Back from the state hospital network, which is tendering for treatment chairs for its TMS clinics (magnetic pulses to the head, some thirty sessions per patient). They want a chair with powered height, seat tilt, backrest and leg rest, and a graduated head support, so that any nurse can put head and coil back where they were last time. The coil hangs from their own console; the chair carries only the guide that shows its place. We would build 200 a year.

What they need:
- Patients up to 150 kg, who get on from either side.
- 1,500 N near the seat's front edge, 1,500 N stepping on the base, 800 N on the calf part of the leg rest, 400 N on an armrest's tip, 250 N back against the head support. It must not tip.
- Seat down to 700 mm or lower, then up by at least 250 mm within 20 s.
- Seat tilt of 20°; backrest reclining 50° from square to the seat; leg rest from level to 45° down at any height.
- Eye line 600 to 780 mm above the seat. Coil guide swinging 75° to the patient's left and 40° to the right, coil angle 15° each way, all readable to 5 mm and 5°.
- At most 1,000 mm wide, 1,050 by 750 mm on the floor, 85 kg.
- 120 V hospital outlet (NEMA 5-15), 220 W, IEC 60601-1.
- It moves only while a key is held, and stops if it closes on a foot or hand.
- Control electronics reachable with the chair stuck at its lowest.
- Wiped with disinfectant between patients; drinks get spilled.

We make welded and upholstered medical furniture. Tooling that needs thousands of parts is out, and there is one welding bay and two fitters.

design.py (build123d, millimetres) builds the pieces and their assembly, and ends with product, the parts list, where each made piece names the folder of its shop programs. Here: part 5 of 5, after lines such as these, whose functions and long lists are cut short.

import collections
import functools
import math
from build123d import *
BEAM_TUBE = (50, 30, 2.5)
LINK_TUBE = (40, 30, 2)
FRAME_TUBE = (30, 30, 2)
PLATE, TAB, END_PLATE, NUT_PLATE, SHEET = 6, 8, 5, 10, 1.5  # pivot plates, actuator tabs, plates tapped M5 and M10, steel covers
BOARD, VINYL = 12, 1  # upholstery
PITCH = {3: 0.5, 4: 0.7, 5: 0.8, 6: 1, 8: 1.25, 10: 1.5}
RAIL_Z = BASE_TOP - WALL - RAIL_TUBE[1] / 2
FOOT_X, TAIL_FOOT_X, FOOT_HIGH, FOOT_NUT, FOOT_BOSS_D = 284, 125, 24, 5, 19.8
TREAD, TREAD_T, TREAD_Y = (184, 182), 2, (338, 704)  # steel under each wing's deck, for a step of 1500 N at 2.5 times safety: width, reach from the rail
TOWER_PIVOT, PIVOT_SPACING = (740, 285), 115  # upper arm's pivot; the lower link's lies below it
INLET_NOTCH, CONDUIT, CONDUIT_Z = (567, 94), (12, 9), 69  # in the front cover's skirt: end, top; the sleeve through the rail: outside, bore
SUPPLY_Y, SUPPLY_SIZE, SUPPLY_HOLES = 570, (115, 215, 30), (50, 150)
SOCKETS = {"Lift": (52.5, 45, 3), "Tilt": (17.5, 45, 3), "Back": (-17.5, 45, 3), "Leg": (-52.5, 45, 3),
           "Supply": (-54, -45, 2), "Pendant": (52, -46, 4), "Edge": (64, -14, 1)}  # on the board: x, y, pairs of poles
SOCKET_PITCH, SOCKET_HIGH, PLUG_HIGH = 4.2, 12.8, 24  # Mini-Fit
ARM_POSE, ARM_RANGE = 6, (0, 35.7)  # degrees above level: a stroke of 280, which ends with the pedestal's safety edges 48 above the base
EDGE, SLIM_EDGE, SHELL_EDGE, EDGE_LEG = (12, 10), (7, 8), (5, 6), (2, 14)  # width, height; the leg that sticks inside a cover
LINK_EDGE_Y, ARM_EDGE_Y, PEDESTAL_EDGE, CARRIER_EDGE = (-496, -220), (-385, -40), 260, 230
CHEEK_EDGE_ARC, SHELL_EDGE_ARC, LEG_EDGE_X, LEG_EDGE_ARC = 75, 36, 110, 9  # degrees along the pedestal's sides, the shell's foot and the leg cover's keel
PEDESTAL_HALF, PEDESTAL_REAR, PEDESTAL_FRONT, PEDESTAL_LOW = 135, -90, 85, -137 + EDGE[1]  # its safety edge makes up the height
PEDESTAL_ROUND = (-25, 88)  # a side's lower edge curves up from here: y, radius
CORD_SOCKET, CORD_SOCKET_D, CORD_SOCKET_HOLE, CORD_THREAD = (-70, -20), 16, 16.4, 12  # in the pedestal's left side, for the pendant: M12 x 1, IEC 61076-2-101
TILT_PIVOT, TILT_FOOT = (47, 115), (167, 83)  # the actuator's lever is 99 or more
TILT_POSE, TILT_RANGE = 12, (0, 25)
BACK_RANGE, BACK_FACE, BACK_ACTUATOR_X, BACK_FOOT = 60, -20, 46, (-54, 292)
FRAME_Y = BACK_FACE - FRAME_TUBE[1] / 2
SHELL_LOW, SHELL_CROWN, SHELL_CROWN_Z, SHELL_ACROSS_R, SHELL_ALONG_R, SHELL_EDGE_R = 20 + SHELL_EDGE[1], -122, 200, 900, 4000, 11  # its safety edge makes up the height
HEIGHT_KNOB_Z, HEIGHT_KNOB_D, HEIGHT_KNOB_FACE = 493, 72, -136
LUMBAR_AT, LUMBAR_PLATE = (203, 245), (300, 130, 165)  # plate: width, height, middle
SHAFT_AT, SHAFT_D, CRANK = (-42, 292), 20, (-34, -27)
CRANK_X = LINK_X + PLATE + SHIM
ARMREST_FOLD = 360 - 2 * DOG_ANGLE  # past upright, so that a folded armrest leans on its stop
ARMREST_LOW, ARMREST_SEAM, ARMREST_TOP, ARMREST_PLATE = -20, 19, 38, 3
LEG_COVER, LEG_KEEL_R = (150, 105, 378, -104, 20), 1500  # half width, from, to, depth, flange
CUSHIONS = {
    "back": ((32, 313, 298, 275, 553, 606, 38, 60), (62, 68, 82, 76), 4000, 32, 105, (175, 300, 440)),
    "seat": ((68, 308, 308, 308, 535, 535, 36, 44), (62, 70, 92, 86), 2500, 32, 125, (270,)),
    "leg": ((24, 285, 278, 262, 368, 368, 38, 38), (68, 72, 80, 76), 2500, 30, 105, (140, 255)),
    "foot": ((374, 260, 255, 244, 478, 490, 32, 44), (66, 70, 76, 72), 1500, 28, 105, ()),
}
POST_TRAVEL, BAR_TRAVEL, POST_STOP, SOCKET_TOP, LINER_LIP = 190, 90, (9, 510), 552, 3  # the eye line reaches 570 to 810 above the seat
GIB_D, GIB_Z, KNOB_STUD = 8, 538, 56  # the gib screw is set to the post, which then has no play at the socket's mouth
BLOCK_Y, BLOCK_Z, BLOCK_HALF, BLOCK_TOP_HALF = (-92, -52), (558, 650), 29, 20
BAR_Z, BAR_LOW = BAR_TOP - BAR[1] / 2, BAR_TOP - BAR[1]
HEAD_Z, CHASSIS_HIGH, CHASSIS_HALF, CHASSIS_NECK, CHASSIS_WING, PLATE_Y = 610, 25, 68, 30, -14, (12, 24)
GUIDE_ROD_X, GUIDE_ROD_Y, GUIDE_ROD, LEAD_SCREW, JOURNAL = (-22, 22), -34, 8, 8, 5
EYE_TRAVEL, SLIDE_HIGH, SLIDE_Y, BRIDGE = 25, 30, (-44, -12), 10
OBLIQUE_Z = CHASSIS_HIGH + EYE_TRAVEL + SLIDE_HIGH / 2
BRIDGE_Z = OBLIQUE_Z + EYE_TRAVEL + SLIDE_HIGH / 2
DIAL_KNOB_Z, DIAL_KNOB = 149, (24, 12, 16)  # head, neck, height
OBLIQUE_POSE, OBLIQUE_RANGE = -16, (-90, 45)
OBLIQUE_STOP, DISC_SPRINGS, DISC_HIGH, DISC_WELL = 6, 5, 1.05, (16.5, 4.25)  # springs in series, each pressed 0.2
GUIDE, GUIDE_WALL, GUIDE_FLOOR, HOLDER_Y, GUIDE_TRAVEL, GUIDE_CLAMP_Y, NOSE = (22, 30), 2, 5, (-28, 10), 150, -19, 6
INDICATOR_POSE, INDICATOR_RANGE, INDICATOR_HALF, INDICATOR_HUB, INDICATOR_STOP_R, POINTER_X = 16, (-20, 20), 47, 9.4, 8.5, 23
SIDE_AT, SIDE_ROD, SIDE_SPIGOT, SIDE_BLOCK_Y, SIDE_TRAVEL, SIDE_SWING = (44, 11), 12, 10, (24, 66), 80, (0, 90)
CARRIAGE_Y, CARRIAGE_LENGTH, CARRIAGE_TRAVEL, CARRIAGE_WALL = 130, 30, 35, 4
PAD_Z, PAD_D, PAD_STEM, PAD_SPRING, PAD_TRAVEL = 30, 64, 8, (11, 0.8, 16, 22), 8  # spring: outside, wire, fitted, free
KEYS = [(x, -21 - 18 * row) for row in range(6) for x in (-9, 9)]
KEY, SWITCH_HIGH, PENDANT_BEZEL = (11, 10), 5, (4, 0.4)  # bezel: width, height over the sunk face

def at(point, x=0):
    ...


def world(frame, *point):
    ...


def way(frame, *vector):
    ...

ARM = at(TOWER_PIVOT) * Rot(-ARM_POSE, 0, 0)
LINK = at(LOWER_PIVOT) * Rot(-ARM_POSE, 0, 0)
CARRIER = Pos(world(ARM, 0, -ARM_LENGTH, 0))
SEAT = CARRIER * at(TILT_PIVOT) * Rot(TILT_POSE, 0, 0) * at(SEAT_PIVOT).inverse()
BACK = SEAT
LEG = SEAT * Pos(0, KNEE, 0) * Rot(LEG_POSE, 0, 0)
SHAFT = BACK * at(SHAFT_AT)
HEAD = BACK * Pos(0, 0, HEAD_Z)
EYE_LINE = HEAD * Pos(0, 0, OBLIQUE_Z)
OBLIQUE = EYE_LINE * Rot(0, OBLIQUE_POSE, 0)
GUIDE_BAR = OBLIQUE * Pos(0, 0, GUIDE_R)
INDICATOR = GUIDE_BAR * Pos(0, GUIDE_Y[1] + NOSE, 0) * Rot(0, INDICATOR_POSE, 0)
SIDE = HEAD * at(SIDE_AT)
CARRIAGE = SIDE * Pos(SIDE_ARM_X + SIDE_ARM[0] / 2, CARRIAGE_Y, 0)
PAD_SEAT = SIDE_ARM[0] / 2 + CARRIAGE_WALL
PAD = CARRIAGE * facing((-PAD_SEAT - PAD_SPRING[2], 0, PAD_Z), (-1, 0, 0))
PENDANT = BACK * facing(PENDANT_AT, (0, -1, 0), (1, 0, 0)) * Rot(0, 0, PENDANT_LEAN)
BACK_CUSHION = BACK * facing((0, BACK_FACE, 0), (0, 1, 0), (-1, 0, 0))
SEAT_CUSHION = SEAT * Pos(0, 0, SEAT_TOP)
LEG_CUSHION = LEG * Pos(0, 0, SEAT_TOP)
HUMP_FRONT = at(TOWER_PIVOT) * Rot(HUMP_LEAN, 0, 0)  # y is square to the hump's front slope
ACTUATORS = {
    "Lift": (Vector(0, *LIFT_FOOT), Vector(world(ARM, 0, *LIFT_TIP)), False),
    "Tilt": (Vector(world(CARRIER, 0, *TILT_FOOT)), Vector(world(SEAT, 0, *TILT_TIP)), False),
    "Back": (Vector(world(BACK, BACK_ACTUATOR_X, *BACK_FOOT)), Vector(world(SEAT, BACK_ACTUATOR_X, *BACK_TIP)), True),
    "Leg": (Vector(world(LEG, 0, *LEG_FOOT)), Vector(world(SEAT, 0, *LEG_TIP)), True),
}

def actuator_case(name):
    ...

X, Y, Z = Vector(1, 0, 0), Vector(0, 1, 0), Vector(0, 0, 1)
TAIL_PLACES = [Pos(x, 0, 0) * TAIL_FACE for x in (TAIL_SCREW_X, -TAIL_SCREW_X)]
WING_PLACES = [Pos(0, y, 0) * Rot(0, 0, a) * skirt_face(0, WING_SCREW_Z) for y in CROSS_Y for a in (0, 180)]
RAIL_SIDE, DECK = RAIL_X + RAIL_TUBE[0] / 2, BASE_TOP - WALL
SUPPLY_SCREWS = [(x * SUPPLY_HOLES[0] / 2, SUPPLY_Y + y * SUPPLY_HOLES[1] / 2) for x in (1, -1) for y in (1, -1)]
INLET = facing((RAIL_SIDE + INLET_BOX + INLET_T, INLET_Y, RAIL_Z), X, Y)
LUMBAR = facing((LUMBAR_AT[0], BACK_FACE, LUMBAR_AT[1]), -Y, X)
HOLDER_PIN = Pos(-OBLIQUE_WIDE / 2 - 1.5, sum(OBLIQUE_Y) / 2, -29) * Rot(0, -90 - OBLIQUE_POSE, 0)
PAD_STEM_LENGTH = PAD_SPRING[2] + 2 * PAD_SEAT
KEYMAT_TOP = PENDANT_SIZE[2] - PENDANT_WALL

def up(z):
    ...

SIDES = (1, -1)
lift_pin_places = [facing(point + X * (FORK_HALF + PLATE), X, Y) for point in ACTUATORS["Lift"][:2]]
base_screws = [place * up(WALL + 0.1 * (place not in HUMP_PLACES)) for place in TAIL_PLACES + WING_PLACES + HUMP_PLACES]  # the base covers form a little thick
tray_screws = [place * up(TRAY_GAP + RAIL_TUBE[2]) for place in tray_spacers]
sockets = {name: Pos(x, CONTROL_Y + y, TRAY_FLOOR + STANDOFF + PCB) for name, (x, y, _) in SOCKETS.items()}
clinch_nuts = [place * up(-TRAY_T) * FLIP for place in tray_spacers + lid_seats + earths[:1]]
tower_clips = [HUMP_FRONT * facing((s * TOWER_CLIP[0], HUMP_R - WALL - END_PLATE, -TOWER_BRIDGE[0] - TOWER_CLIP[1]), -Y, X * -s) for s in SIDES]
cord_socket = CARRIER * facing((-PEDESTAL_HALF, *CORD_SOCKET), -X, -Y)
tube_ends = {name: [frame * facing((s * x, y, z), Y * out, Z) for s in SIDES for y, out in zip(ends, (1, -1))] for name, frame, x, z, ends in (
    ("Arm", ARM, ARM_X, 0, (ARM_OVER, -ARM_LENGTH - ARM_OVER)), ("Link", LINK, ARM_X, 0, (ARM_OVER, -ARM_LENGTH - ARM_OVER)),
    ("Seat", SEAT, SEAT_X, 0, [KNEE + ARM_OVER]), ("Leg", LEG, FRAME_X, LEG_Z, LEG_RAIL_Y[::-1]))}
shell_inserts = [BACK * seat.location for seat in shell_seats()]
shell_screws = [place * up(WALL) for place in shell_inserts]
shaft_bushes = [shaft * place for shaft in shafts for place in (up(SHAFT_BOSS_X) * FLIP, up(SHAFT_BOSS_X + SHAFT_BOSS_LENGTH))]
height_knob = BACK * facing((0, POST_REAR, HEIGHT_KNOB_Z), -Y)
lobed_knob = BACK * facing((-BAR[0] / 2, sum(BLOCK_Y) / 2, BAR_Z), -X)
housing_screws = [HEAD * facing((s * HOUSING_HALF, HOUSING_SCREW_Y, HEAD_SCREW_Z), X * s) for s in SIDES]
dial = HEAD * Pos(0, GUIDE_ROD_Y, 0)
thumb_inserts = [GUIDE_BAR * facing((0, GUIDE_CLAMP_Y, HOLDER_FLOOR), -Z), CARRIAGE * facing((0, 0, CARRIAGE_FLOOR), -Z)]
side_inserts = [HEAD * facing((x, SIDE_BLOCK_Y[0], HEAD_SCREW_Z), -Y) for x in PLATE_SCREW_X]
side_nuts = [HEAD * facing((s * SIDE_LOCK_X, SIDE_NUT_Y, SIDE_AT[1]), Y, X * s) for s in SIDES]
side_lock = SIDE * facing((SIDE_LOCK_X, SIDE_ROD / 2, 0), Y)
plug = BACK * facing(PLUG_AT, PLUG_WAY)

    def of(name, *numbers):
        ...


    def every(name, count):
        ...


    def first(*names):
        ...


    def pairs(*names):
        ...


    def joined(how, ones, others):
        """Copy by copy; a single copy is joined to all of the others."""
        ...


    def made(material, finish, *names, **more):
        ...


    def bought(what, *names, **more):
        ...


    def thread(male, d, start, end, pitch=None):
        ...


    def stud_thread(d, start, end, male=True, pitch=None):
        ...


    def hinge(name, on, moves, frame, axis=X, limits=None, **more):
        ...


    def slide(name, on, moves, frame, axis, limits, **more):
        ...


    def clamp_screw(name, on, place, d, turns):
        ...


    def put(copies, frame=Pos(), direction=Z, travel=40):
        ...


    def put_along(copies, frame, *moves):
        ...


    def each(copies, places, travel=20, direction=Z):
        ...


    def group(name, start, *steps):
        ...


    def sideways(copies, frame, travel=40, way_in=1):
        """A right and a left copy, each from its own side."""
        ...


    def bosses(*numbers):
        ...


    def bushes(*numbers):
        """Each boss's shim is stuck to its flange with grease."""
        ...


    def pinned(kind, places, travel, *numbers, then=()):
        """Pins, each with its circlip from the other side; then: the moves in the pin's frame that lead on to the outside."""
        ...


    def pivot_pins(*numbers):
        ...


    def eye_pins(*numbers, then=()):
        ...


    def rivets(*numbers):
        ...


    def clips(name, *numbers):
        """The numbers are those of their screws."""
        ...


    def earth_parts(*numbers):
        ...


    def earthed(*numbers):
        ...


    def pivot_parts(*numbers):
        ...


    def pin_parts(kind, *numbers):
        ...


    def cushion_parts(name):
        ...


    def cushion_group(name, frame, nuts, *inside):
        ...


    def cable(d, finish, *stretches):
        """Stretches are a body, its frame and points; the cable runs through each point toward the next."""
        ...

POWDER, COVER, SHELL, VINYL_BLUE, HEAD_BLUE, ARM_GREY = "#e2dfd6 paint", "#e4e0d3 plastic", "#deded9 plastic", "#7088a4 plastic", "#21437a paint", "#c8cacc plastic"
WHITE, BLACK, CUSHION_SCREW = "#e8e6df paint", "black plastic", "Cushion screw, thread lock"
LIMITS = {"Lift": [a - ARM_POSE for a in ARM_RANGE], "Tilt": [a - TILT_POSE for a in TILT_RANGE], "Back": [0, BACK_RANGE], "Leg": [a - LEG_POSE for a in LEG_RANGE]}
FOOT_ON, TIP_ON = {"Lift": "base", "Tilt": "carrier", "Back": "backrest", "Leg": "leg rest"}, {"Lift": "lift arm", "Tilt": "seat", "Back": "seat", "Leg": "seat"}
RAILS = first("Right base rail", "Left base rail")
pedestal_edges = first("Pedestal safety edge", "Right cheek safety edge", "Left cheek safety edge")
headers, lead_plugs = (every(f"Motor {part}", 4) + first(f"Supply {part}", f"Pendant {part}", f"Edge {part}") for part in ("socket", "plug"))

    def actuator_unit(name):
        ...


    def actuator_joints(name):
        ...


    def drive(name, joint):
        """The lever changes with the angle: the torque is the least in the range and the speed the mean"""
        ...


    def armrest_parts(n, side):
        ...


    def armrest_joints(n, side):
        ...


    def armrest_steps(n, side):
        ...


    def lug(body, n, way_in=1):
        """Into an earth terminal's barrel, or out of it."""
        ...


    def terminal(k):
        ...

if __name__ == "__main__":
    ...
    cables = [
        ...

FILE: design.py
        cable(2.4, "green plastic", lug("lift arm", 6, -1), ("lift arm", ARM, (-86, -260, -31), (-86, -400, -38)), ("carrier", CARRIER, (-60, 10, -52), (-36, -32, -48)), lug("carrier", 4)),
        *[cable(2.4, finish, ("base", Pos(), *terminal(k)[::-1], (9.5 * k - 38, 462, 63), (lane, 425, 67), (lane, 380, 69), (SOCKETS["Supply"][0] + 1.5 * (lane + 37), 340, 75)),
                ("base", sockets["Supply"], *[(x * SOCKET_PITCH / 2, y * SOCKET_PITCH / 2, PLUG_HIGH + z) for z in (6, 0)]))
          for finish, k, lane, x, y in (("red plastic", 0, -41, -1, -1), ("red plastic", 1, -37, -1, 1), ("black plastic", 3, -33, 1, 1), ("black plastic", 4, -29, 1, -1))],
        cable(4, "black rubber", ("backrest", BACK, (LUMBAR_AT[0] - 15, -35, LUMBAR_AT[1]), (170, -35, 240), (146, -40, 205), (140, -38, 175), (140, -22, 165), (140, BACK_FACE + BOARD + 8, 165))),
    ]

    product = {
        "name": "TMS treatment chair with graduated head support",
        "yearly": 200,
        "pieces": {
            **made("mild steel S235", POWDER, "Right base rail", "Left base rail", "Wing tube", "Tail tube", "Foot boss", "Tail plate", "Wing plate", "Tower bridge",
                   "Arm cross tube", "Link tube", "Link cross tube", "Pivot boss", "Carrier web", "Cradle rim", "Cradle stay",
                   "Inlet box", "Inlet plate", "Seat rail cap", "Shaft lug", "Shaft boss", "Post socket", "Clamp nut plate", "Armrest plate"),
            **made("structural steel S355", POWDER, "Tower foot", "Tower plate", "Lift foot tab", "Arm tube", "Lift tip tab", "Carrier plate", "Carrier top", "Cradle plate",
                   "Cradle cheek", "Tilt foot tab", "Seat rail", "Seat beam", "Seat post", "Back tip tab", "Seat front tab", "Back hinge plate", "Back upright",
                   "Back beam", "Back foot tab", "Link lug", "Leg rail", "Leg cross tube", "Knee plate", "Leg foot tab", "Armrest rib", "Armrest crank",
                   "Armrest hub", "Crank hub", "Wing tread", "Tread rib", "Tail tread"),
            **made("structural steel S355", "blackened steel", "Armrest link"),
            **made("steel DC01", POWDER, "Pedestal cover"),
            **made("aluminium 5052-H32", POWDER, "Arm cover"),
            **made("aluminium 5052-H32", "aluminium", "Electrics tray", "Tray lid"),
            **made("steel C45", "zinc steel", "Pivot pin", "Tilt pin"),
            **made("alloy steel 42CrMo4", "zinc steel", "Lift pin", "Eye pin", "Link pin", "Armrest shaft"),  # bar sold quenched and tempered
            **made("alloy steel 42CrMo4", POWDER, "Armrest sleeve"),
            **made("ABS", COVER, "Base cover", "Front base cover", "Hump cover"),
            **made("ABS", SHELL, "Seat bowl", "Back shell", "Leg cover"),
            **made("ABS", ARM_GREY, "Right armrest tray", "Left armrest tray"),
            **made("foam", ARM_GREY, "Right armrest pad", "Left armrest pad"),  # integral-skin polyurethane
            **made("plywood", "#7088a4 paint", "Back board", "Seat board", "Leg board", "Foot board"),
            **made("foam", "#e6dfc0 plastic", "Back foam", "Seat foam", "Leg foam", "Foot foam", "Head foam"),
            **made("fabric", VINYL_BLUE, "Back vinyl", "Seat vinyl", "Leg vinyl", "Foot vinyl", "Head vinyl"),  # vinyl-coated
            **made("foam", VINYL_BLUE, "Side pad"),
            **made("stainless steel 304", "stainless steel", "Head post", "Head bar", "Side nut plate"),
            **made("stainless steel 303", "stainless steel", "Lead screw", threads=stud_thread(LEAD_SCREW, CHASSIS_HIGH, BRIDGE_Z - 0.1)),
            **made("stainless steel 303", "stainless steel", "Side rod"),
            **made("aluminium 6061-T6", WHITE, "Clamp block"),
            **made("aluminium 6061-T6", "aluminium", "Head chassis", "Rod bridge", "Oblique arm", "Side arm"),
            **made("aluminium 6061-T6", "black anodised aluminium", "Dial knob"),
            **made("aluminium 5052-H32", "aluminium", "Oblique sector"),
            **made("acetal (POM)", "white plastic", "Friction washer", "Arm scale"),
            **made("acetal (POM)", "white plastic", "Eye line slide", threads=[thread(False, LEAD_SCREW, *[(0, GUIDE_ROD_Y, s * SLIDE_HIGH / 2) for s in SIDES])]),
            **made("PA12", "white plastic", "Post liner", "Shell post", "Shell block", "Side block", "Pad carriage", "Pad plate", "Guide holder", "Guide bar",
                   "Guide nose", "Pointer", "Pendant hanger", "Pendant back", "Pendant front", "Oblique dial"),
            **made("PA12", COVER, "Arm hood"),
            **made("PA12", HEAD_BLUE, "Head housing", "Head plate", "Guide cap", "Coil indicator"),
            **made("silicone", "#9fc4c0 plastic", "Keymat"),
            **made("stainless steel 304", "stainless steel", "Pad spring"),
            **made("FR4", "green plastic", "Control board", "Pendant board"),

            **{piece: entry for name in ACTUATORS for piece, entry in actuator_unit(name).items()},
            **bought("medical switch-mode power supply, 120 V to 24 V, 350 W, 14.6 A, with fan, IEC 60601-1", "Power supply", material="aluminium", finish="aluminium", grams=760,
                     threads=[thread(False, 4, (x, y - SUPPLY_Y, 0), (x, y - SUPPLY_Y, 5)) for x, y in SUPPLY_SCREWS]),
            **bought("snap-in mains inlet IEC 60320 C14 with two-pole switch and two fuses T4A", "Mains inlet", material="pa6", finish=BLACK, grams=28),
            **bought("cord connector IEC 60320 C13, 10 A, moulded on the mains cord", "Cord connector", material="pvc", finish=BLACK, grams=25),
            **bought("hospital-grade mains plug NEMA 5-15P, moulded on the mains cord", "Mains plug", material="pvc", finish=BLACK, grams=45),
            **bought("insulated earth ring terminal M5 for 1.5 mm2", "Earth terminal", material="copper, tinned", finish="tin", grams=0.6),
            **{piece: entry for name, poles in (("Motor", 6), ("Supply", 4), ("Pendant", 8), ("Edge", 2)) for piece, entry in (
                bought(f"keyed board header Mini-Fit Plus HCS, {poles} poles, 11 A", f"{name} socket", material="pa6", finish="white plastic", grams=2)
                | bought(f"keyed crimp plug Mini-Fit Plus HCS, {poles} poles, 11 A", f"{name} plug", material="pa6", finish="white plastic", grams=2)).items()},
            **bought("spring lock washer M5, DIN 127 B, 5.1 x 9.2 x 1.2", "Earth washer", material="spring steel", finish="zinc steel", grams=0.4),
            **bought("spring lock washer M10, DIN 127 B, 10.2 x 18.1 x 2.2", "Cradle lock washer", material="spring steel", finish="zinc steel", grams=2.6),
            **bought("blind rivet nut M5, flat head, sheet 0.5-3, steel", "Rivet nut", material="zinc steel", finish="zinc steel", grams=1.96, threads=stud_thread(5, -6.5, -12, False)),
            **{piece: entry for name, d, band, liner in (("Arm", 10, 5.4, 1.1), ("Seat", 8, 5, 0.9), ("Tower", 10, 5.4, 1.1))
               for unit in [f"P-clip {d} mm, band 12 wide, rubber-lined steel, M5"] for piece, entry in (
                   bought(unit, f"{name} clip", material="zinc steel", finish="zinc steel", grams=band)
                   | bought(unit, f"{name} clip liner", material="rubber", finish="black rubber", grams=liner, flexible=True)).items()},
            **bought("snap bushing for a 35 hole in 8 mm plate, flange 41", "Cable grommet", material="pa6", finish=BLACK, grams=4),
            **bought("open rubber grommet, bore 22, for a 26 hole in 1.5 mm sheet", "Lead grommet", material="rubber", finish="black rubber", grams=2),
            **bought("insulating shoulder bush 12 x 9 x 47.5, collar 15", "Mains conduit", material="pa6", finish="white plastic", grams=2.9),
            **bought("round spacer 5.3 x 10 x 4", "Tray spacer", material="steel", finish="zinc steel", grams=1.8),
            **bought("shim ring DIN 988 16 x 22 x 1.2", "Pivot shim", material="steel", finish="steel", grams=1.7),
            **bought("plain composite bush 12 x 14 x 6", "Link bush", material="mild steel strip with sintered bronze and PTFE lining", finish="tin-plated steel", grams=1.8),
            **{f"{name} safety edge": {"bought": f"self-adhesive switching edge {width} x {high}, {round(length)} long, closes at 25 N, with leads", "material": "rubber EPDM",
                                       "finish": f"{colour.split()[0]} rubber", "grams": round(length * width * high / 1200)}
               for name, (width, high), length, colour in (
                   ("Link", EDGE, LINK_EDGE_Y[1] - LINK_EDGE_Y[0], COVER), ("Pedestal", EDGE, PEDESTAL_EDGE, COVER), ("Carrier", EDGE, CARRIER_EDGE, COVER),
                   *[(f"{side} cheek", EDGE, PEDESTAL_ROUND[0] - PEDESTAL_REAR - EDGE[0] + PEDESTAL_ROUND[1] * math.radians(CHEEK_EDGE_ARC), COVER) for side in ("Right", "Left")],
                   ("Arm", SLIM_EDGE, ARM_EDGE_Y[1] - ARM_EDGE_Y[0], COVER), ("Shell", SHELL_EDGE, SHELL_ACROSS_R * math.radians(SHELL_EDGE_ARC), SHELL),
                   ("Leg", SLIM_EDGE, LEG_KEEL_R * math.radians(LEG_EDGE_ARC), SHELL))},
            **bought("panel socket M12, A-coded, 5 poles, 4 A, rear mounting M16 x 1.5, with lead", "Cord socket", material="brass", finish="nickel", grams=14,
                     threads=stud_thread(CORD_SOCKET_D, -SHEET, 5, True, 1.5) + stud_thread(CORD_THREAD, 5, -4, False, 1)),
            **bought("lock nut M16 x 1.5, 19 across flats, 3 high", "Cord socket nut", material="brass", finish="nickel", grams=3, threads=stud_thread(CORD_SOCKET_D, 0, 3, False, 1.5)),
            **bought("angled plug M12, A-coded, 5 poles, 4 A, with screw lock, moulded on the coiled cord", "Cord plug", material="pa6 and brass", finish="#cdb56a plastic", grams=12,
                     threads=stud_thread(CORD_THREAD, -3, 5, True, 1)),
            **bought("set screw M8 x 20 with brass tip, with thread lock", "Gib screw", material="steel", finish="blackened steel", grams=6, threads=stud_thread(GIB_D, 2.5, 20)),
            **bought("hardened dowel pin 8 m6 x 28, steel, ISO 8734", "Cross pin", material="bearing steel 100Cr6", finish="steel", grams=11),
            **bought("cord grip with bend sleeve for a 4 mm cord, 7 mm hole", "Cord sleeve", material="rubber", finish="#cdb56a plastic", grams=2),
            **bought("lumbar support plate 300 x 130, arched by a Bowden cable", "Lumbar plate", material="PP", finish=BLACK, grams=110),
            **bought("lumbar Bowden adjuster, self-locking worm, 8 mm spindle", "Lumbar adjuster", material="pa6", finish=BLACK, grams=50),
            **bought("lumbar Bowden adjuster, self-locking worm, 8 mm spindle", "Lumbar spindle", material="steel", finish="zinc steel", grams=38),
            **bought("push-on wing knob for a serrated 8 mm spindle", "Lumbar knob", material="pa6", finish=BLACK, grams=22),
            **bought("round clamping knob 72, stud M10 x 56", "Height knob", material="pa6 and steel", finish=BLACK, grams=130, threads=stud_thread(10, 0, KNOB_STUD)),
            **bought("five-lobe knob 47, stud M6 x 12", "Lobed knob", material="pa6 and steel", finish=BLACK, grams=24, threads=stud_thread(6, 0, 12)),
            **bought("five-lobe knob 25, stud M5 x 20", "Side lock knob", material="pa6 and steel", finish=BLACK, grams=8, threads=stud_thread(5, 0, 20)),
            **bought("knurled thumb screw M4 x 10, low, head 16 x 3.5", "Thumb screw", material="stainless steel 303", finish="stainless steel", grams=6.1, threads=stud_thread(4, 0, -10)),
            **bought("levelling foot M10 x 28, base 42, 300 kg", "Levelling foot", material="steel and pa6", finish=BLACK, grams=45, threads=stud_thread(10, FOOT_HIGH, FOOT_HIGH + 28)),
            **bought("flanged composite bush 16 x 18 x 12, flange 24", "Pivot bush", material="mild steel strip with sintered bronze and PTFE lining", finish="tin-plated steel", grams=6.3),
            **bought("flanged composite bush 20 x 23 x 16.5, flange 30", "Shaft bush", material="mild steel strip with sintered bronze and PTFE lining", finish="tin-plated steel", grams=16),
            **bought("shaft circlip DIN 471 10 x 1, groove 9.6 x 1.1", "Eye circlip", material="spring steel", finish="blackened spring steel", grams=0.4, flexible=True),
            **bought("shaft circlip DIN 471 12 x 1, groove 11.5 x 1.1", "Lift circlip", "Link circlip", material="spring steel", finish="blackened spring steel", grams=0.5, flexible=True),
            **bought("shaft circlip DIN 471 16 x 1, groove 15.2 x 1.1", "Pivot circlip", "Tilt circlip", material="spring steel", finish="blackened spring steel", grams=0.8, flexible=True),
            **bought("shaft circlip DIN 471 20 x 1.2, groove 19 x 1.3", "Shaft circlip", material="spring steel", finish="blackened spring steel", grams=1.3, flexible=True),
            **bought("tee nut M6 x 12, four prongs, steel", "Tee nut", material="mild steel", finish="zinc steel", grams=4.4, threads=stud_thread(6, -10.7, 1.3, False)),
            **bought("shoulder screw 8 x 16, M6, ISO 7379, stainless, with thread lock", "Oblique pivot screw", material="stainless steel", finish="stainless steel", grams=13.5, threads=stud_thread(6, -16, -27)),
            **bought("shoulder screw 5 x 10, M4, stainless", "Indicator screw", material="stainless steel", finish="stainless steel", grams=4, threads=stud_thread(4, -10, -16)),
            **bought("disc spring DIN 2093 A, 16 x 8.2 x 0.9, 1010 N, 1.25 high when free", "Disc spring", material="stainless spring steel", finish="stainless steel", grams=1, flexible=True),
            **bought("light wave spring washer 5.3 x 10 x 0.15, 20 N at 0.5 high, 1 high when free", "Wave washer", material="stainless spring steel",
                     finish="stainless steel", grams=0.1, flexible=True),
            **{f"{name} tube plug": {"bought": f"shallow ribbed plug for tube {width} x {high} x {wall}", "material": "LDPE", "finish": "white plastic", "grams": 3}
               for name, (width, high, wall) in (("Arm", BEAM_TUBE), ("Link", LINK_TUBE), ("Leg", FRAME_TUBE))},
            **bought("push-on screw cap for M5 pan heads", "Base screw cap", "Shell screw cap", material="HDPE", finish="white plastic", grams=0.4),
            **bought("push-on domed cap for M10 hexagon heads", "Bolt cap", material="HDPE", finish="white plastic", grams=4),
            **bought("large washer ISO 7093 M4, 4.3 x 12 x 1", "Pad washer", material="stainless steel", finish="stainless steel", grams=0.8),
            **bought("ISO7045 M3x6", "Board screw", "Scale screw", "Carriage stop screw"),
            **bought("ISO7045 M4x6", "Supply screw"),
            **bought("ISO7045 M4x8", "Shell side screw"),
            **bought("ISO7045 M4x10", "Armrest screw", "Housing screw", "Holder screw"),
            **bought("ISO7045 M5x6", "Tower clip screw"),
            **bought("ISO7045 M5x8", "Base cover screw", "Lid screw", "Earth screw"),
            **bought("ISO7045 M5x10", "Shell screw"),
            **bought("ISO7045 M5x12", "Tray screw"),
            **bought("ISO7045 M5x16", "Arm cover screw", "Arm earth screw", "Clip screw"),
            **bought("ISO7045 M5x45", "Head plate screw"),
            **bought("ISO7380 M4x12", "Sector screw"),
            **bought("ISO7380 M6x16", CUSHION_SCREW),
            **bought("ISO4762 M4x8", "Bar stop screw"),
            **bought("ISO4762 M6x20", "Post stop screw"),
            **bought("ISO4762 M5x45", "Clamp block screw"),
            **bought("ISO4017 M10x25", "Cradle bolt"),
            **bought("ISO7089 M10", "Cradle washer"),
            **bought("ISO4035 M10", "Foot nut"),
            **bought("ISO4026 M3x4", "Dial set screw"),
            **bought("ISO2338 3x40", "Holder pin"),
            **bought("ISO2338 6x14", "Oblique stop pin"),
            **bought("ISO2338 8x120", "Guide rod"),
            **bought("TAPPING 4.2x13", "Bowl screw", "Leg cover screw", "Back board screw", "Pad screw", "Hood screw"),
            **bought("TAPPING 2.9x13", "Pendant screw"),
            **bought("INSERT M4x6", "Shell block insert", "Thumb screw insert", "Nose insert"),
            **bought("INSERT M5x8", "Shell post insert", "Side block insert"),
            **bought("INSERT M6x12", "Slide insert"),
            **bought("STANDOFF M3x8", "Standoff"),
            **bought("CLINCH M5", "Clinch nut"),
        },
        "bodies": {
            "base": [],
            "lift arm": pairs("Arm tube", "Arm cross tube", "Lift tip tab", "Hood screw", "Arm safety edge") + first("Arm cover", "Arm hood") + pivot_parts(1, 2, 3, 4) + pin_parts("Lift", 2) + earth_parts(5, 6)
            + [copy for name in ("Arm cover screw", "Arm tube plug", "Arm clip", "Arm clip liner", "Clip screw") for copy in every(name, 4)] + of("Rivet nut", *range(1, 9), 11, 12),
            "lower link": pairs("Link tube", "Link safety edge") + of("Link cross tube") + every("Link tube plug", 4) + pivot_parts(5, 6, 7, 8),
            "carrier": pairs("Carrier plate", "Cradle rim", "Cradle cheek") + every("Cradle washer", 4) + every("Cradle lock washer", 4) + every("Cradle bolt", 4)
            + pin_parts("Pivot", 3, 4, 7, 8) + pin_parts("Tilt", 1, 2) + earth_parts(4) + pedestal_edges + first("Carrier safety edge", "Cord socket", "Cord socket nut", "Cord plug")
            + first("Carrier top", "Carrier web", "Pedestal cover", "Cradle plate", "Cradle stay", "Tilt foot tab", "Bolt cap", "Cable grommet"),
            "seat": pairs("Seat rail", "Seat rail cap", "Seat beam", "Seat post", "Link lug") + first("Back tip tab", "Seat front tab", "Seat bowl") + cushion_parts("Seat")
            + pivot_parts(9, 10, 11, 12, 13, 14) + every("Bowl screw", 6) + of(CUSHION_SCREW, 5, 6, 7, 8) + of("Tee nut", 5, 6, 7, 8) + of("Link tube plug", 5, 6)
            + pin_parts("Link", 1, 2) + pairs("Seat clip", "Seat clip liner") + of("Clip screw", 5, 6) + of("Rivet nut", 9, 10),
            "backrest": pairs("Back hinge plate", "Back upright", "Shaft boss", "Shell post", "Shell block", "Shell post insert", "Shell block insert", "Shell screw",
                              "Shell screw cap", "Shell side screw") + cushion_parts("Back") + pin_parts("Pivot", 9, 10) + every("Back board screw", 12)
            + [copy for name in ("Shaft lug", "Shaft bush", "Tee nut", CUSHION_SCREW, "Pendant screw") for copy in every(name, 4)]
            + first("Back beam", "Back foot tab", "Post socket", "Clamp nut plate", "Post liner", "Post stop screw", "Gib screw", "Lumbar plate", "Lumbar adjuster", "Back shell", "Shell safety edge",
                    "Pendant hanger", "Pendant back", "Pendant front", "Pendant board", "Keymat", "Cord sleeve"),
            "mains plug": of("Mains plug"),
            "leg rest": pairs("Leg rail", "Leg cross tube", "Knee plate", "Leg safety edge") + first("Leg foot tab", "Leg cover") + cushion_parts("Leg") + cushion_parts("Foot")
            + every("Leg cover screw", 4) + every("Leg tube plug", 4) + of("Tee nut", *range(9, 17)) + of(CUSHION_SCREW, *range(9, 17)) + pin_parts("Pivot", 11, 12),
            **{f"{name.lower()} {part}": of(f"{name} {part}") + (pin_parts("Eye", 2 * k - n) if k else []) for k, name in enumerate(ACTUATORS) for n, part in ((1, "actuator"), (0, "rod"))},
            **{body: copies for n, side in ((1, "Right"), (2, "Left")) for body, copies in (
                (f"{side.lower()} armrest shaft", [f"{name}-{n}" for name in ("Armrest shaft", "Crank hub", "Armrest crank", "Armrest sleeve", "Shaft circlip")]
                 + of("Cross pin", 2 * n - 1, 2 * n) + pin_parts("Link", n + 2)),
                (f"{side.lower()} armrest link", of("Armrest link", n) + of("Link bush", 2 * n - 1, 2 * n)),
                (f"{side.lower()} armrest", armrest_parts(n, side)))},
            "lumbar knob": first("Lumbar spindle", "Lumbar knob"),
            "height knob": of("Height knob"),
            "head post": first("Head post", "Head bar") + pairs("Bar stop screw"),
            "head unit": first("Clamp block", "Head chassis", "Rod bridge", "Head housing", "Head plate", "Head foam", "Head vinyl", "Side block")
            + pairs("Clamp block screw", "Guide rod", "Housing screw", "Side nut plate") + every("Head plate screw", 4) + every("Side block insert", 4),
            "lobed knob": of("Lobed knob"),
            "dial": first("Lead screw", "Dial knob", "Dial set screw"),
            "eye line slide": first("Eye line slide", "Oblique sector", "Oblique dial", "Friction washer", "Slide insert", "Oblique pivot screw") + pairs("Sector screw") + every("Disc spring", DISC_SPRINGS),
            "oblique arm": first("Oblique arm", "Oblique stop pin", "Arm scale", "Guide holder", "Holder pin", "Holder screw", "Thumb screw insert") + pairs("Scale screw"),
            "guide lock": of("Thumb screw", 1),
            "guide bar": first("Guide bar", "Guide cap", "Guide nose", "Nose insert", "Wave washer", "Indicator screw"),
            "indicator": of("Coil indicator") + pairs("Pointer"),
            "side lock": of("Side lock knob"),
            "side arm": first("Side rod", "Side arm") + pairs("Carriage stop screw"),
            "carriage lock": of("Thumb screw", 2),
            "pad carriage": first("Pad carriage", "Pad spring") + of("Thumb screw insert", 2),
            "side pad": first("Pad plate", "Side pad", "Pad washer", "Pad screw"),
        },
        "joins": [
            # MIG fillet welds
            *[[rail, cross, "weld"] for rail in RAILS for cross in pairs("Wing tube") + of("Tail tube")],
            *joined("weld", every("Foot boss", 8), of("Wing tube", 1, 1, 2, 2) + of("Tail tube", 1, 1) + RAILS),
            *joined("weld", pairs("Tail plate", "Tower foot", "Tower plate"), 2 * RAILS + pairs("Tower foot")),
            *joined("weld", every("Wing tread", 4), RAILS), *joined("weld", every("Wing tread", 4), 2 * pairs("Wing tube")),
            *joined("weld", every("Tread rib", 12), every("Wing tread", 4)), *joined("weld", of("Tread rib", 3, 6, 9, 12), 2 * pairs("Wing tube")),
            *[join for n in range(0, 12, 3) for rib in of("Tread rib", n + 1, n + 2) for join in joined("weld", [rib], [RAILS[n // 6], f"Tread rib-{n + 3}"])],
            *joined("weld", 2 * every("Tail tread", 4), RAILS), *joined("weld", of("Tail tread", 1, 3), of("Tail tread", 2, 4)),
            *joined("weld", of("Inlet box"), first("Right base rail", "Inlet plate")),
            *joined("weld", every("Wing plate", 4), pairs("Wing tube")),
            *joined("weld", of("Tower bridge"), pairs("Tower plate")),
            *joined("weld", pairs("Lift foot tab", "Lift tip tab"), ["Wing tube-2", "Arm cross tube-1"]),
            *joined("weld", every("Pivot boss", 14), 2 * pairs("Arm tube") + 2 * pairs("Link tube") + 2 * pairs("Seat rail") + pairs("Seat post")),
            *[[side, cross, "weld"] for sides, crosses in (
                (pairs("Arm tube"), pairs("Arm cross tube")), (pairs("Link tube"), of("Link cross tube")), (pairs("Carrier plate"), first("Carrier top", "Carrier web")),
                (pairs("Cradle cheek"), first("Cradle plate", "Cradle stay")), (pairs("Cradle rim") + of("Tilt foot tab"), of("Cradle plate")),
                (pairs("Seat rail"), pairs("Seat beam")), (pairs("Seat post") + of("Back tip tab"), of("Seat beam")),
                (pairs("Back upright") + every("Shaft lug", 4) + first("Back foot tab", "Post socket"), of("Back beam")),
                (pairs("Leg rail"), pairs("Leg cross tube"))) for side in sides for cross in crosses],
            ["Carrier web-1", "Carrier top-1", "weld"], ["Seat front tab-1", "Seat beam-2", "weld"],
            ["Clamp nut plate-1", "Post socket-1", "weld"], ["Leg foot tab-1", "Leg cross tube-1", "weld"],
            *joined("weld", pairs("Link lug", "Back hinge plate", "Knee plate", "Armrest crank", "Armrest hub", "Armrest plate"),
                    pairs("Seat rail", "Back upright", "Leg rail", "Crank hub", "Armrest rib", "Armrest rib")),
            *joined("weld", every("Shaft lug", 4), 2 * pairs("Shaft boss")),
            *joined("weld", pairs("Seat rail cap"), pairs("Seat rail")),
            ["Head bar-1", "Head post-1", "weld"],  # TIG, brushed

            *joined("press", every("Pivot pin", 12), pairs("Tower plate", "Carrier plate", "Tower plate", "Carrier plate", "Back hinge plate", "Knee plate")),
            *joined("press", pairs("Lift pin"), first("Lift foot tab", "Lift tip tab")),
            *joined("press", every("Link pin", 4), pairs("Link lug", "Armrest crank")),
            *joined("press", every("Pivot bush", 28), every("Pivot boss", 14)),
            *joined("press", every("Shaft bush", 4), pairs("Shaft boss")),
            *joined("press", every("Link bush", 4), pairs("Armrest link")),
            ["Mains conduit-1", "Right base rail-1", "press"],
            *joined("press", every("Cross pin", 4), pairs("Armrest shaft")),
            *joined("press", every("Standoff", 4) + every("Clinch nut", 7), of("Electrics tray")),
            *joined("press", every("Arm tube plug", 4) + every("Link tube plug", 4) + every("Leg tube plug", 4), pairs("Arm tube", "Link tube", "Leg rail")),
            *joined("press", of("Link tube plug", 5, 6), pairs("Seat rail")),
            *joined("press", every("Tee nut", 16), first("Back board", "Seat board", "Leg board", "Foot board")),
            *joined("press", every("Base screw cap", 8) + pairs("Shell screw cap") + of("Bolt cap"), every("Base cover screw", 8) + pairs("Shell screw") + of("Cradle bolt")),
            # Inserts are melted in
            ["Slide insert-1", "Eye line slide-1", "press"],
            *joined("press", pairs("Shell post insert", "Shell block insert"), pairs("Shell post", "Shell block")),
            *joined("press", pairs("Thumb screw insert") + of("Nose insert"), first("Guide holder", "Pad carriage", "Guide nose")),
            *joined("press", every("Side block insert", 4), of("Side block")),
            *joined("press", 2 * pairs("Guide rod"), first("Head chassis", "Rod bridge")),
            *joined("press", first("Oblique stop pin", "Side arm", "Lumbar knob"), first("Oblique arm", "Side rod", "Lumbar spindle")),
            ["Cord connector-1", "Mains inlet-1", "press"],  # plugged in and held by its contacts
            *joined("crimp", every("Rivet nut", 12), 2 * of("Arm tube", 1, 1, 2, 2) + pairs("Seat beam", "Arm tube")),
            ["Mains inlet-1", "Inlet plate-1", "snap"], ["Cable grommet-1", "Cradle plate-1", "snap"], *joined("snap", pairs("Lead grommet"), of("Electrics tray")),
            *[join for kind, count in (("Pivot", 12), ("Tilt", 2), ("Lift", 2), ("Eye", 6), ("Link", 4)) for join in joined("snap", every(f"{kind} circlip", count), every(f"{kind} pin", count))],
            *joined("snap", pairs("Shaft circlip"), pairs("Armrest shaft")),
            *joined("solder", headers, of("Control board")),
            *joined("snap", lead_plugs, headers),
            # Vinyl is glued to its foam and stapled behind the board; the hem is left off
            *[[f"{name} {a}-1", f"{name} {b}-1", "glue"] for name in ("Back", "Seat", "Leg", "Foot") for a, b in (("foam", "board"), ("vinyl", "foam"), ("vinyl", "board"))],
            *joined("glue", first("Head foam", "Head vinyl", "Right armrest pad", "Left armrest pad", "Side pad", "Guide cap", "Guide nose", "Pendant hanger"),
                    first("Head plate", "Head foam") + pairs("Armrest plate") + first("Pad plate", "Guide bar", "Guide bar", "Back shell")),
            *joined("glue", pairs("Pointer") + of("Holder pin"), 2 * of("Coil indicator") + of("Guide holder")),
            *joined("glue", pairs("Link safety edge") + first("Shell safety edge", "Carrier safety edge", "Oblique dial"),
                    pairs("Link tube") + first("Back shell", "Carrier top", "Oblique sector")),
            *joined("glue", pedestal_edges, of("Pedestal cover")),
            *joined("glue", pairs("Arm safety edge", "Leg safety edge", "Side nut plate"), first("Arm cover", "Leg cover", "Side block")),
            ["Pendant back-1", "Pendant hanger-1", "rests"],
        ],
        "joints": [
            hinge("lift", "base", "lift arm", ARM, -X, LIMITS["Lift"]),
            hinge("carrier", "lift arm", "carrier", CARRIER, X, LIMITS["Lift"]),
            hinge("lower link", "base", "lower link", LINK, -X, LIMITS["Lift"]),

            hinge("seat tilt", "carrier", "seat", CARRIER * at(TILT_PIVOT), X, LIMITS["Tilt"]),
            hinge("recline", "seat", "backrest", BACK, X, LIMITS["Back"]),
            # It folds past LEG_CLEAR only with the lift arm above ARM_CLEAR, and the lift then sinks no further: zone switches in the two actuators cut the relays
            hinge("leg rest", "seat", "leg rest", LEG, X, LIMITS["Leg"]),
            # The actuators' end switches lie up to 3 degrees beyond these ranges
            *[joint for name in ACTUATORS for joint in actuator_joints(name)],
            *armrest_joints(1, "right"), *armrest_joints(2, "left"),
            # The knob winds the Bowden cable, which arches the lumbar plate; the plate's bending and the adjuster's end stops are left out
            hinge("lumbar", "backrest", "lumbar knob", BACK * LUMBAR, Z, holds_by=first("Lumbar adjuster", "Lumbar spindle")),
            {**hinge("hanging plug", "backrest", "mains plug", plug, Z, slack=True), "type": "ball"},
            clamp_screw("height knob", "backrest", height_knob, 10, 13),
            slide("head height", "backrest", "head post", BACK * Pos(0, FRAME_Y, HEIGHT_KNOB_Z), Z, (0, POST_TRAVEL), holds_by=first("Height knob", "Head post"), after={"height knob": 180}),
            slide("head fore-aft", "head post", "head unit", BACK * Pos(0, sum(BLOCK_Y) / 2, BAR_Z), Y, (-BAR_TRAVEL, 0), holds_by=first("Lobed knob", "Head bar"), after={"lobed knob": 180}),
            clamp_screw("lobed knob", "head unit", lobed_knob, 6, 10),
            hinge("dial", "head unit", "dial", dial * up(DIAL_KNOB_Z), Z, [s * EYE_TRAVEL * 360 / PITCH[LEAD_SCREW] for s in (-1, 1)],
                  holds_by=first("Lead screw", "Eye line slide")),
            slide("eye line", "head unit", "eye line slide", dial * up(OBLIQUE_Z), Z, (-EYE_TRAVEL, EYE_TRAVEL)),
            hinge("oblique", "eye line slide", "oblique arm", EYE_LINE, Y, [a - OBLIQUE_POSE for a in OBLIQUE_RANGE], holds_by=first("Friction washer", "Oblique arm")),
            clamp_screw("guide lock", "oblique arm", thumb_inserts[0], 4, 12),
            slide("guide bar", "oblique arm", "guide bar", GUIDE_BAR, Y, (0, GUIDE_TRAVEL), holds_by=["Thumb screw-1", "Guide bar-1"], after={"guide lock": 180}),
            hinge("coil angle", "guide bar", "indicator", INDICATOR, Y, [a - INDICATOR_POSE for a in INDICATOR_RANGE], holds_by=first("Wave washer", "Coil indicator")),
            clamp_screw("side lock", "head unit", side_lock, 5, 9),
            # Drawn out to its round tail the rod turns all the way round, and the range is the part that is used
            {**hinge("side arm", "head unit", "side arm", SIDE, X, holds_by=first("Side lock knob", "Side rod"), after={"side lock": 180, "side arm.slide": SIDE_TRAVEL}),
             "type": "turn-slide", "range": {"slide": [0, SIDE_TRAVEL], "turn": list(SIDE_SWING)}, "comes_out": True},
            slide("pad position", "side arm", "pad carriage", CARRIAGE, Y, (-CARRIAGE_TRAVEL, CARRIAGE_TRAVEL), holds_by=["Thumb screw-2", "Side arm-1"], after={"carriage lock": 180}),
            clamp_screw("carriage lock", "pad carriage", thumb_inserts[1], 4, 12),
            slide("pad spring", "pad carriage", "side pad", PAD * up(-PAD_STEM_LENGTH + PAD_SEAT), -Z, (0, PAD_TRAVEL)),
        ],
        "stops": [
            *[{"joint": f"{side} armrest fold", "at": a, "between": [f"Armrest hub-{n}", f"Armrest sleeve-{n}"]} for n, side in ((1, "right"), (2, "left")) for a in (0, ARMREST_FOLD)],
            *[{"joint": "head height", "at": z, "between": first("Head post", "Post stop screw")} for z in (0, POST_TRAVEL)],
            *[{"joint": "head fore-aft", "at": y, "between": ["Clamp block-1", f"Bar stop screw-{n}"]} for n, y in ((1, -BAR_TRAVEL), (2, 0))],
            *[{"joint": "oblique", "at": a - OBLIQUE_POSE, "between": first("Oblique stop pin", "Oblique sector")} for a in OBLIQUE_RANGE],
            *[{"joint": "guide bar", "at": y, "between": first(end, "Guide holder")} for y, end in ((0, "Guide nose"), (GUIDE_TRAVEL, "Guide cap"))],
            *[{"joint": "coil angle", "at": a - INDICATOR_POSE, "between": first("Coil indicator", "Guide nose")} for a in INDICATOR_RANGE],
            *[{"joint": "pad position", "at": s * CARRIAGE_TRAVEL, "between": ["Pad carriage-1", f"Carriage stop screw-{n}"]} for n, s in enumerate(SIDES, 1)],
        ],
        "loops": [
            {"between": ["lower link", "carrier"], "at": world(CARRIER, 0, 0, -PIVOT_SPACING), "axis": list(X)},
            *[{"between": [f"{name.lower()} rod", TIP_ON[name]], "at": list(tip), "axis": list(X)} for name, (_, tip, _) in ACTUATORS.items()],
            *[{"between": [f"{side} armrest link", f"{side} armrest shaft"], "at": world(SHAFT, s * CRANK_X, *CRANK), "axis": list(X)} for side, s in zip(("right", "left"), SIDES)],
        ],
        "limbs": [{"name": f"key {k}", "of": "Keymat-1", "box": [[x + s * (KEY[0] / 2 + 0.2), y + s * (KEY[1] / 2 + 0.2), s * 8] for s in (-1, 1)],
                   "at": world(PENDANT, x, y + KEY[1] / 2, KEYMAT_TOP), "axis": way(PENDANT, *X), "range": [0, 6]} for k, (x, y) in enumerate(KEYS, 1)],
        "couples": [{"follows": "eye line", "drive": "dial", "ratio": -PITCH[LEAD_SCREW] / 360, "between": first("Eye line slide", "Lead screw")}],
        "springs": [{"copy": "Pad spring-1", "from": ["pad carriage", world(PAD, 0, 0, -PAD_SPRING[2])], "to": ["side pad", world(PAD, 0, 0, 0)]}],
        "drives": [drive("Lift", "lift"), drive("Tilt", "seat tilt"), drive("Back", "recline"), drive("Leg", "leg rest")],
        "tools": [{"on": "Seat vinyl-1", "at": world(SEAT_CUSHION, 0, 220, CUSHIONS["seat"][1][0]), "payload_kg": 150}],
        # Rails. Mains, 120 V 3 A: plug, cord, inlet with switch and fuses in the base's right flank, conduit, live and neutral to the supply.
        # Earth: inlet to the tray's earth screw, and from there to the supply and the base frame, and on to lift arm and carrier; the coat is masked under each terminal.
        # 24 V, 14.6 A at most: supply to the board's J1 on two contacts a pole, through its 10 A fuse and the main relay.
        # 5 V 0.5 A: the board's regulator, for controller, potentiometers, pendant and safety edges.
        # Each motor (lift 7.5 A, the others 4 A; one runs at a time) has two reversing relays and a six-core lead, which also carries its potentiometer
        # and zone switch: lift J2, tilt J3, back J4, leg J5. One MOSFET in their common return ramps them up, and a comparator behind its shunt holds the rising lift
        # to 7.9 A and every other move to 4.3 A; after 0.15 s at that limit the board trips. End switches and brakes are inside the actuators.
        # The pendant's five-core coiled cord is screwed into a socket on the pedestal, whose lead ends at J6. Main relay and MOSFET conduct only while a key is held;
        # the stop key, a broken core, a loose plug or an overload clears a latch, which keeps both off until a key is pressed anew. None of this passes through the controller.
        # The eleven safety edges lie in one line from J7 to an 8k2 resistor in the last; pressed or broken, they cut the closing relay of every axis.
        # The last cable is the lumbar support's Bowden cable.
        "cables": cables,
        "order": [
            *[group(f"tread {n}", f"Wing tread-{n}", put(of("Tread rib", 3 * n - 2, 3 * n - 1), direction=-Z), put(f"Tread rib-{3 * n}", direction=-Z)) for n in range(1, 5)],
            group("base frame", RAILS[0],
                  *[put(cross, direction=-Z) for cross in pairs("Wing tube") + of("Tail tube")], put(RAILS[1]),
                  put(every("Foot boss", 8), direction=-Z), *each(pairs("Tail plate") + every("Wing plate", 4), TAIL_PLACES + WING_PLACES),
                  *[put(f"@tread {n}", travel=45) for n in range(1, 5)], *map(put, every("Tail tread", 4)), put("Inlet box-1", direction=X), put("Inlet plate-1", direction=X),
                  put(pairs("Lift foot tab")), put(pairs("Tower foot")), put(pairs("Tower plate")), put("Tower bridge-1", HUMP_FRONT, Y), *earthed(2, 3),
                  *[step for n, place in enumerate(tower_clips, 1) for step in each([of("Tower clip", n) + of("Tower clip liner", n), f"Tower clip screw-{n}"], 2 * [place], 18)]),
            {"put": ["@base frame"]},
            put(every("Foot nut", 8), direction=-Z), put(every("Levelling foot", 8), direction=-Z),
            group("control board", "Control board-1", put(headers)),
            group("electrics", "Electrics tray-1",
                  put(every("Standoff", 4), direction=-Z), *each(every("Clinch nut", 7), clinch_nuts, 5),
                  put(pairs("Lead grommet"), direction=Y, travel=8), *earthed(1),
                  put("Power supply-1", travel=70), put(every("Supply screw", 4), direction=-Z), put("@control board", travel=70), put(every("Board screw", 4)),
                  put(lead_plugs)),
            put("@electrics", travel=90), put(every("Tray spacer", 4)), *each(every("Tray screw", 4), tray_screws, 52),
            put_along("Mains conduit-1", Pos(), (48, 0, 0), (0, 0, RAIL_Z - CONDUIT_Z), (60, 0, 0)), put("Mains inlet-1", INLET, Z, 35),

            put(first("Lift actuator", "Lift rod"), actuator_case("Lift"), Z, 350), *pinned("Lift", lift_pin_places, 55, 1, then=[(0, 15, 0), (0, 0, 7), (0, 250, 0)]),
            group("lower link", "Link cross tube-1", *sideways(pairs("Link tube"), LINK), *bosses(5, 6, 7, 8), *bushes(5, 6, 7, 8),
                  *each(every("Link tube plug", 4), tube_ends["Link"], 8), put(pairs("Link safety edge"), LINK, -Z)),
            put_along("@lower link", LINK, (0, -60, 0), (0, 0, 300)), *pivot_pins(5, 6),
            group("lift arm", "Arm cross tube-1", put(pairs("Lift tip tab"), ARM, -Z), *sideways(pairs("Arm tube"), ARM), put("Arm cross tube-2", ARM, Z, 60),
                  *bosses(1, 2, 3, 4), *bushes(1, 2, 3, 4), *each(every("Arm tube plug", 4), tube_ends["Arm"], 8),
                  *rivets(*range(1, 9), 11, 12), *clips("Arm clip", 1, 2, 3, 4), *earthed(5, 6)),
            put("@lift arm", ARM, Z, 80), *pivot_pins(1, 2), *pinned("Lift", lift_pin_places, 53, 2),
            group("arm cover", "Arm cover-1", put("Arm hood-1", ARM), put(pairs("Hood screw"), ARM, -Z), put(pairs("Arm safety edge"), ARM, -Z, 20)),
            put("@arm cover", ARM, Z, 140), put(every("Arm cover screw", 4), ARM),
            group("carrier", "Carrier top-1", put("Carrier web-1", CARRIER, -Z), *sideways(pairs("Carrier plate"), CARRIER), *earthed(4),
                  put("Carrier safety edge-1", CARRIER, -Z)),
            put("@carrier", CARRIER, -Y, 120), *pivot_pins(3, 4, 7, 8),
            put_along("Front base cover-1", Pos(), (0, 0, 62), (0, 300, 0)), put("Hump cover-1", travel=260), *each(of("Base cover screw", 5, 6, 7, 8), base_screws[4:]),
            group("pedestal cover", "Pedestal cover-1", put("Cord socket-1", CARRIER, X, 12), put("Cord socket nut-1", CARRIER, -X, 8)), put("@pedestal cover", CARRIER, Z, 200),
            put("Pedestal safety edge-1", CARRIER, -Z, 20), put(pedestal_edges[1:], CARRIER, (0, 0.5, -0.87), 25),
            group("cradle", "Cradle plate-1", put(pairs("Cradle rim"), CARRIER), put("Tilt foot tab-1", CARRIER), put(pairs("Cradle cheek"), CARRIER), put("Cradle stay-1", CARRIER, Z, 60)),
            put("@cradle", CARRIER), put(every("Cradle washer", 4), CARRIER), put(every("Cradle lock washer", 4), CARRIER), put(every("Cradle bolt", 4), CARRIER, Z, 30),
            put("Bolt cap-1", CARRIER, Z, 10), put_along("Cable grommet-1", CARRIER, (0, 0, 24), (0, -150, 0)),

            put("Seat bowl-1", SEAT, Z, 120),
            put(first("Tilt actuator", "Tilt rod"), SEAT, Z, 200), *eye_pins(1),
            group("leg frame", "Leg cross tube-1", put("Leg foot tab-1", LEG, -Z), *sideways(pairs("Leg rail"), LEG), put("Leg cross tube-2", LEG), *sideways(pairs("Knee plate"), LEG),
                  *each(every("Leg tube plug", 4), tube_ends["Leg"], 8), put(first("Leg actuator", "Leg rod"), actuator_case("Leg"), Z, 40), *eye_pins(5)),
            group("seat frame", "Seat beam-1", put("Back tip tab-1", SEAT, -Z), put(pairs("Seat post"), SEAT, -Z), *sideways(pairs("Seat rail"), SEAT),
                  put(pairs("Seat rail cap"), SEAT, -Y), put("Seat beam-2", SEAT, Z, 50), put("Seat front tab-1", SEAT, -Z), put(pairs("Link lug"), SEAT, -Z), *bosses(9, 10, 11, 12, 13, 14), *bushes(9, 10, 11, 12, 13, 14),
                  *each(of("Link tube plug", 5, 6), tube_ends["Seat"], 8), *rivets(9, 10), *clips("Seat clip", 5, 6),
                  put("@leg frame", SEAT, Y, 80), *pivot_pins(11, 12), *eye_pins(6)),
            put("@seat frame", SEAT, Z, 200), *eye_pins(2),
            *[step for n, s in enumerate(SIDES, 1) for step in (put_along(f"Tilt pin-{n}", SEAT, (-52 * s, 0, 0), (0, 0, 30), (0, 60, 0), (0, 0, 200)), put(f"Tilt circlip-{n}", SEAT, X * s, 5))],

            group("back frame", "Back beam-1", put(pairs("Back upright"), BACK, -Z), *sideways(pairs("Back hinge plate"), BACK), put("Back foot tab-1", BACK, -Z),
                  put(every("Shaft lug", 4), BACK, -Z), *sideways(pairs("Shaft boss"), BACK, 85), put("Post socket-1", BACK), put("Clamp nut plate-1", BACK, -Y),
                  *each(every("Shaft bush", 4), shaft_bushes, 18), put("Post liner-1", BACK, Z, 180), put(first("Back actuator", "Back rod"), BACK, -Z, 40), *eye_pins(3)),
            put("@back frame", BACK, Z, 80), *pivot_pins(9, 10), *eye_pins(4),
            *armrest_steps(1, "Right"), *armrest_steps(2, "Left"),

            cushion_group("Seat", SEAT_CUSHION, (5, 6, 7, 8)), put("@seat cushion", SEAT, Z, 20),
            put(of(CUSHION_SCREW, 5, 6, 7, 8), SEAT, -Z, 220), put(every("Bowl screw", 6), SEAT, -Z, 14),
            cushion_group("Leg", LEG_CUSHION, (9, 10, 11, 12)), put("@leg cushion", LEG), cushion_group("Foot", LEG_CUSHION, (13, 14, 15, 16)), put("@foot cushion", LEG),
            *[put_along(of(CUSHION_SCREW, n, n + 1, n + 4, n + 5), LEG, (0, 0, -46), (350 * s, 0, 0)) for n, s in zip((9, 11), SIDES)],
            group("leg cover", "Leg cover-1", put(pairs("Leg safety edge"), LEG, -Z, 15)), put_along("@leg cover", LEG, (0, 0, -125), (500, 0, 0)),
            *[put_along(of("Leg cover screw", n, n + 1), LEG, (0, 0, -14), (300 * s, 0, 0)) for n, s in zip((1, 3), SIDES)],
            cushion_group("Back", BACK_CUSHION, (1, 2, 3, 4), put("Lumbar plate-1", BACK_CUSHION), put(of("Back board screw", 11, 12), BACK_CUSHION)),
            put("@back cushion", BACK, Z, 600), put(every(CUSHION_SCREW, 4), BACK, -Y, 46),
            *[group(f"{name.lower()} {n}", f"{name}-{n}", put(f"{name} insert-{n}", shell_inserts[k + n - 1], Z, 10)) for k, name in ((0, "Shell post"), (2, "Shell block")) for n in (1, 2)],
            *[put(f"@{name} {n}", BACK, -Y) for name in ("shell post", "shell block") for n in (1, 2)],
            put(first("Lumbar adjuster", "Lumbar spindle"), BACK, -Y), put(every("Back board screw", 10), BACK, -Y, 14),
            group("head post", "Head post-1", put("Head bar-1", BACK), put("Bar stop screw-2", BACK)),
            put("@head post", BACK, Z, 275), put(first("Post stop screw", "Gib screw"), BACK, -Y, 22),
            group("back shell", "Back shell-1", put("Shell safety edge-1", BACK, -Z, 20)), put("@back shell", BACK, -Y, 200), *each(pairs("Shell screw", "Shell side screw"), shell_screws), *each(pairs("Shell screw cap"), shell_screws),
            put("Height knob-1", BACK, -Y, 60), put("Lumbar knob-1", BACK, -Y),

            group("guide", "Guide holder-1", put("Thumb screw insert-1", GUIDE_BAR, -Z), put("Guide bar-1", GUIDE_BAR, -Y, 45), put("Guide cap-1", GUIDE_BAR, -Y),
                  put("Guide nose-1", GUIDE_BAR, Y), put("Nose insert-1", GUIDE_BAR, Y), put("Coil indicator-1", GUIDE_BAR, Y), put("Wave washer-1", GUIDE_BAR, Y),
                  put("Indicator screw-1", GUIDE_BAR, Y), put(pairs("Pointer"), INDICATOR), put("Thumb screw-1", GUIDE_BAR, -Z), put("Holder pin-1", GUIDE_BAR * HOLDER_PIN, Z, 10)),
            group("side pad", "Pad carriage-1", put("Thumb screw insert-2", CARRIAGE, -Z), put("Pad spring-1", PAD), put("Pad plate-1", PAD, Z, 45), put("Side pad-1", PAD),
                  put("Pad washer-1", PAD, -Z), put("Pad screw-1", PAD, -Z)),
            group("side support", "Side block-1", *each(every("Side block insert", 4), side_inserts), *each(pairs("Side nut plate"), side_nuts, 30, X), put("Side rod-1", SIDE, X, 135),
                  put("Side arm-1", SIDE, X, 16), put("Carriage stop screw-2", SIDE), put("@side pad", SIDE, Y, 90),
                  put("Carriage stop screw-1", SIDE), put("Thumb screw-2", SIDE, -Z), put("Side lock knob-1", SIDE, Y)),
            group("slide", "Eye line slide-1", put("Slide insert-1", HEAD, Y, 14)),
            group("head unit", "Head chassis-1", put(pairs("Guide rod"), HEAD), put("Clamp block-1", HEAD, -Y), put(pairs("Clamp block screw"), HEAD, Y, 80),
                  put("Lead screw-1", HEAD, Z, 15), put("@slide", HEAD, Z, 120), put("Rod bridge-1", HEAD, Z, 60),
                  put("Oblique sector-1", HEAD, Y), put(pairs("Sector screw"), HEAD, Y), put("Oblique dial-1", HEAD, Y), put("Friction washer-1", HEAD, Y), put("Oblique arm-1", HEAD, Y),
                  put("Oblique stop pin-1", HEAD, Y), *[put(spring, HEAD, Y) for spring in every("Disc spring", DISC_SPRINGS)],
                  put("Oblique pivot screw-1", HEAD, Y), put("Arm scale-1", HEAD, Y),
                  put(pairs("Scale screw"), HEAD, Y), put("Head housing-1", HEAD, Z, 150), *each(pairs("Housing screw"), housing_screws),
                  put("Dial knob-1", HEAD, Z, 14), put("Dial set screw-1", HEAD, Y, 6), put("@guide", OBLIQUE, Z, 25), put("Holder screw-1", HEAD, Y, 12),
                  put("Head plate-1", HEAD, Y), put("@side support", HEAD, Y), put(every("Head plate screw", 4), HEAD, -Y, 47),
                  put("Head foam-1", HEAD, Y), put("Head vinyl-1", HEAD, Y, 90)),
            put("@head unit", BACK, -Y, 160), put("Bar stop screw-1", BACK, -Z, 10), put("Lobed knob-1", BACK, -X, 15),

            group("pendant", "Pendant front-1", put("Keymat-1", PENDANT, -Z), put("Pendant board-1", PENDANT, -Z), put("Cord sleeve-1", PENDANT, -Z),
                  put("Pendant back-1", PENDANT, -Z), put(every("Pendant screw", 4), PENDANT, -Z)),
            put("Pendant hanger-1", BACK, (0, -1, 1)), put("@pendant", PENDANT, Y, 20), put("Cord plug-1", cord_socket, Z, 12), put("Mains plug-1", BACK, -Y),
            put_along("Tray lid-1", Pos(), (0, -85, 0), (0, 0, 36), (0, -700, 0)), put(pairs("Lid screw"), direction=-Y, travel=12),
            put_along("Base cover-1", Pos(), (0, 0, 28), (0, -700, 0)), *each(every("Base cover screw", 4), base_screws), *each(every("Base screw cap", 8), base_screws),
            put("Cord connector-1", INLET, Z, 20),
        ],
        "show": [
            {"move": {"lift": 26, "leg rest": 40}, "seconds": 1.3},
            {"move": {"recline": 40, "seat tilt": 8}, "seconds": 1.4},
            {"move": {"height knob": 180, "guide lock": 180}, "seconds": 0.3},
            {"move": {"head height": 120, "dial": -2880, "guide bar": 110}, "seconds": 1.0},
            {"move": {"height knob": 0, "guide lock": 0, "oblique": -14, "coil angle": -16}, "seconds": 0.8},
            {"move": {"recline": 0, "seat tilt": -TILT_POSE, "leg rest": 0, "lift": -ARM_POSE}, "seconds": 1.5},
        ],
        "carries": [{"on": ["Seat board-1"], "newtons": 1500}],
        "spec": {"grams": 85000, "volts": 120, "watts": 220,
                 "loads": [{"on": "Armrest plate-1", "newtons": 400, "way": way(SHAFT, *-Z), "at": world(SHAFT, 394, 490, ARMREST_SEAM)},
                           {"on": "Seat board-1", "newtons": 1500, "way": [0, 0, -1], "at": world(SEAT_CUSHION, 0, 460, BOARD)},
                           {"on": "Leg board-1", "newtons": 800, "way": [0, 0, -1], "at": world(LEG_CUSHION, 0, 310, BOARD)},
                           {"on": "Wing tread-1", "newtons": 1500, "way": [0, 0, -1], "at": [RAIL_SIDE + TREAD[1] / 2, TREAD_Y[0], DECK]},
                           {"on": "Head plate-1", "newtons": 250, "way": way(HEAD, *-Y), "at": world(HEAD, 0, PLATE_Y[1], 110)}]},
    }
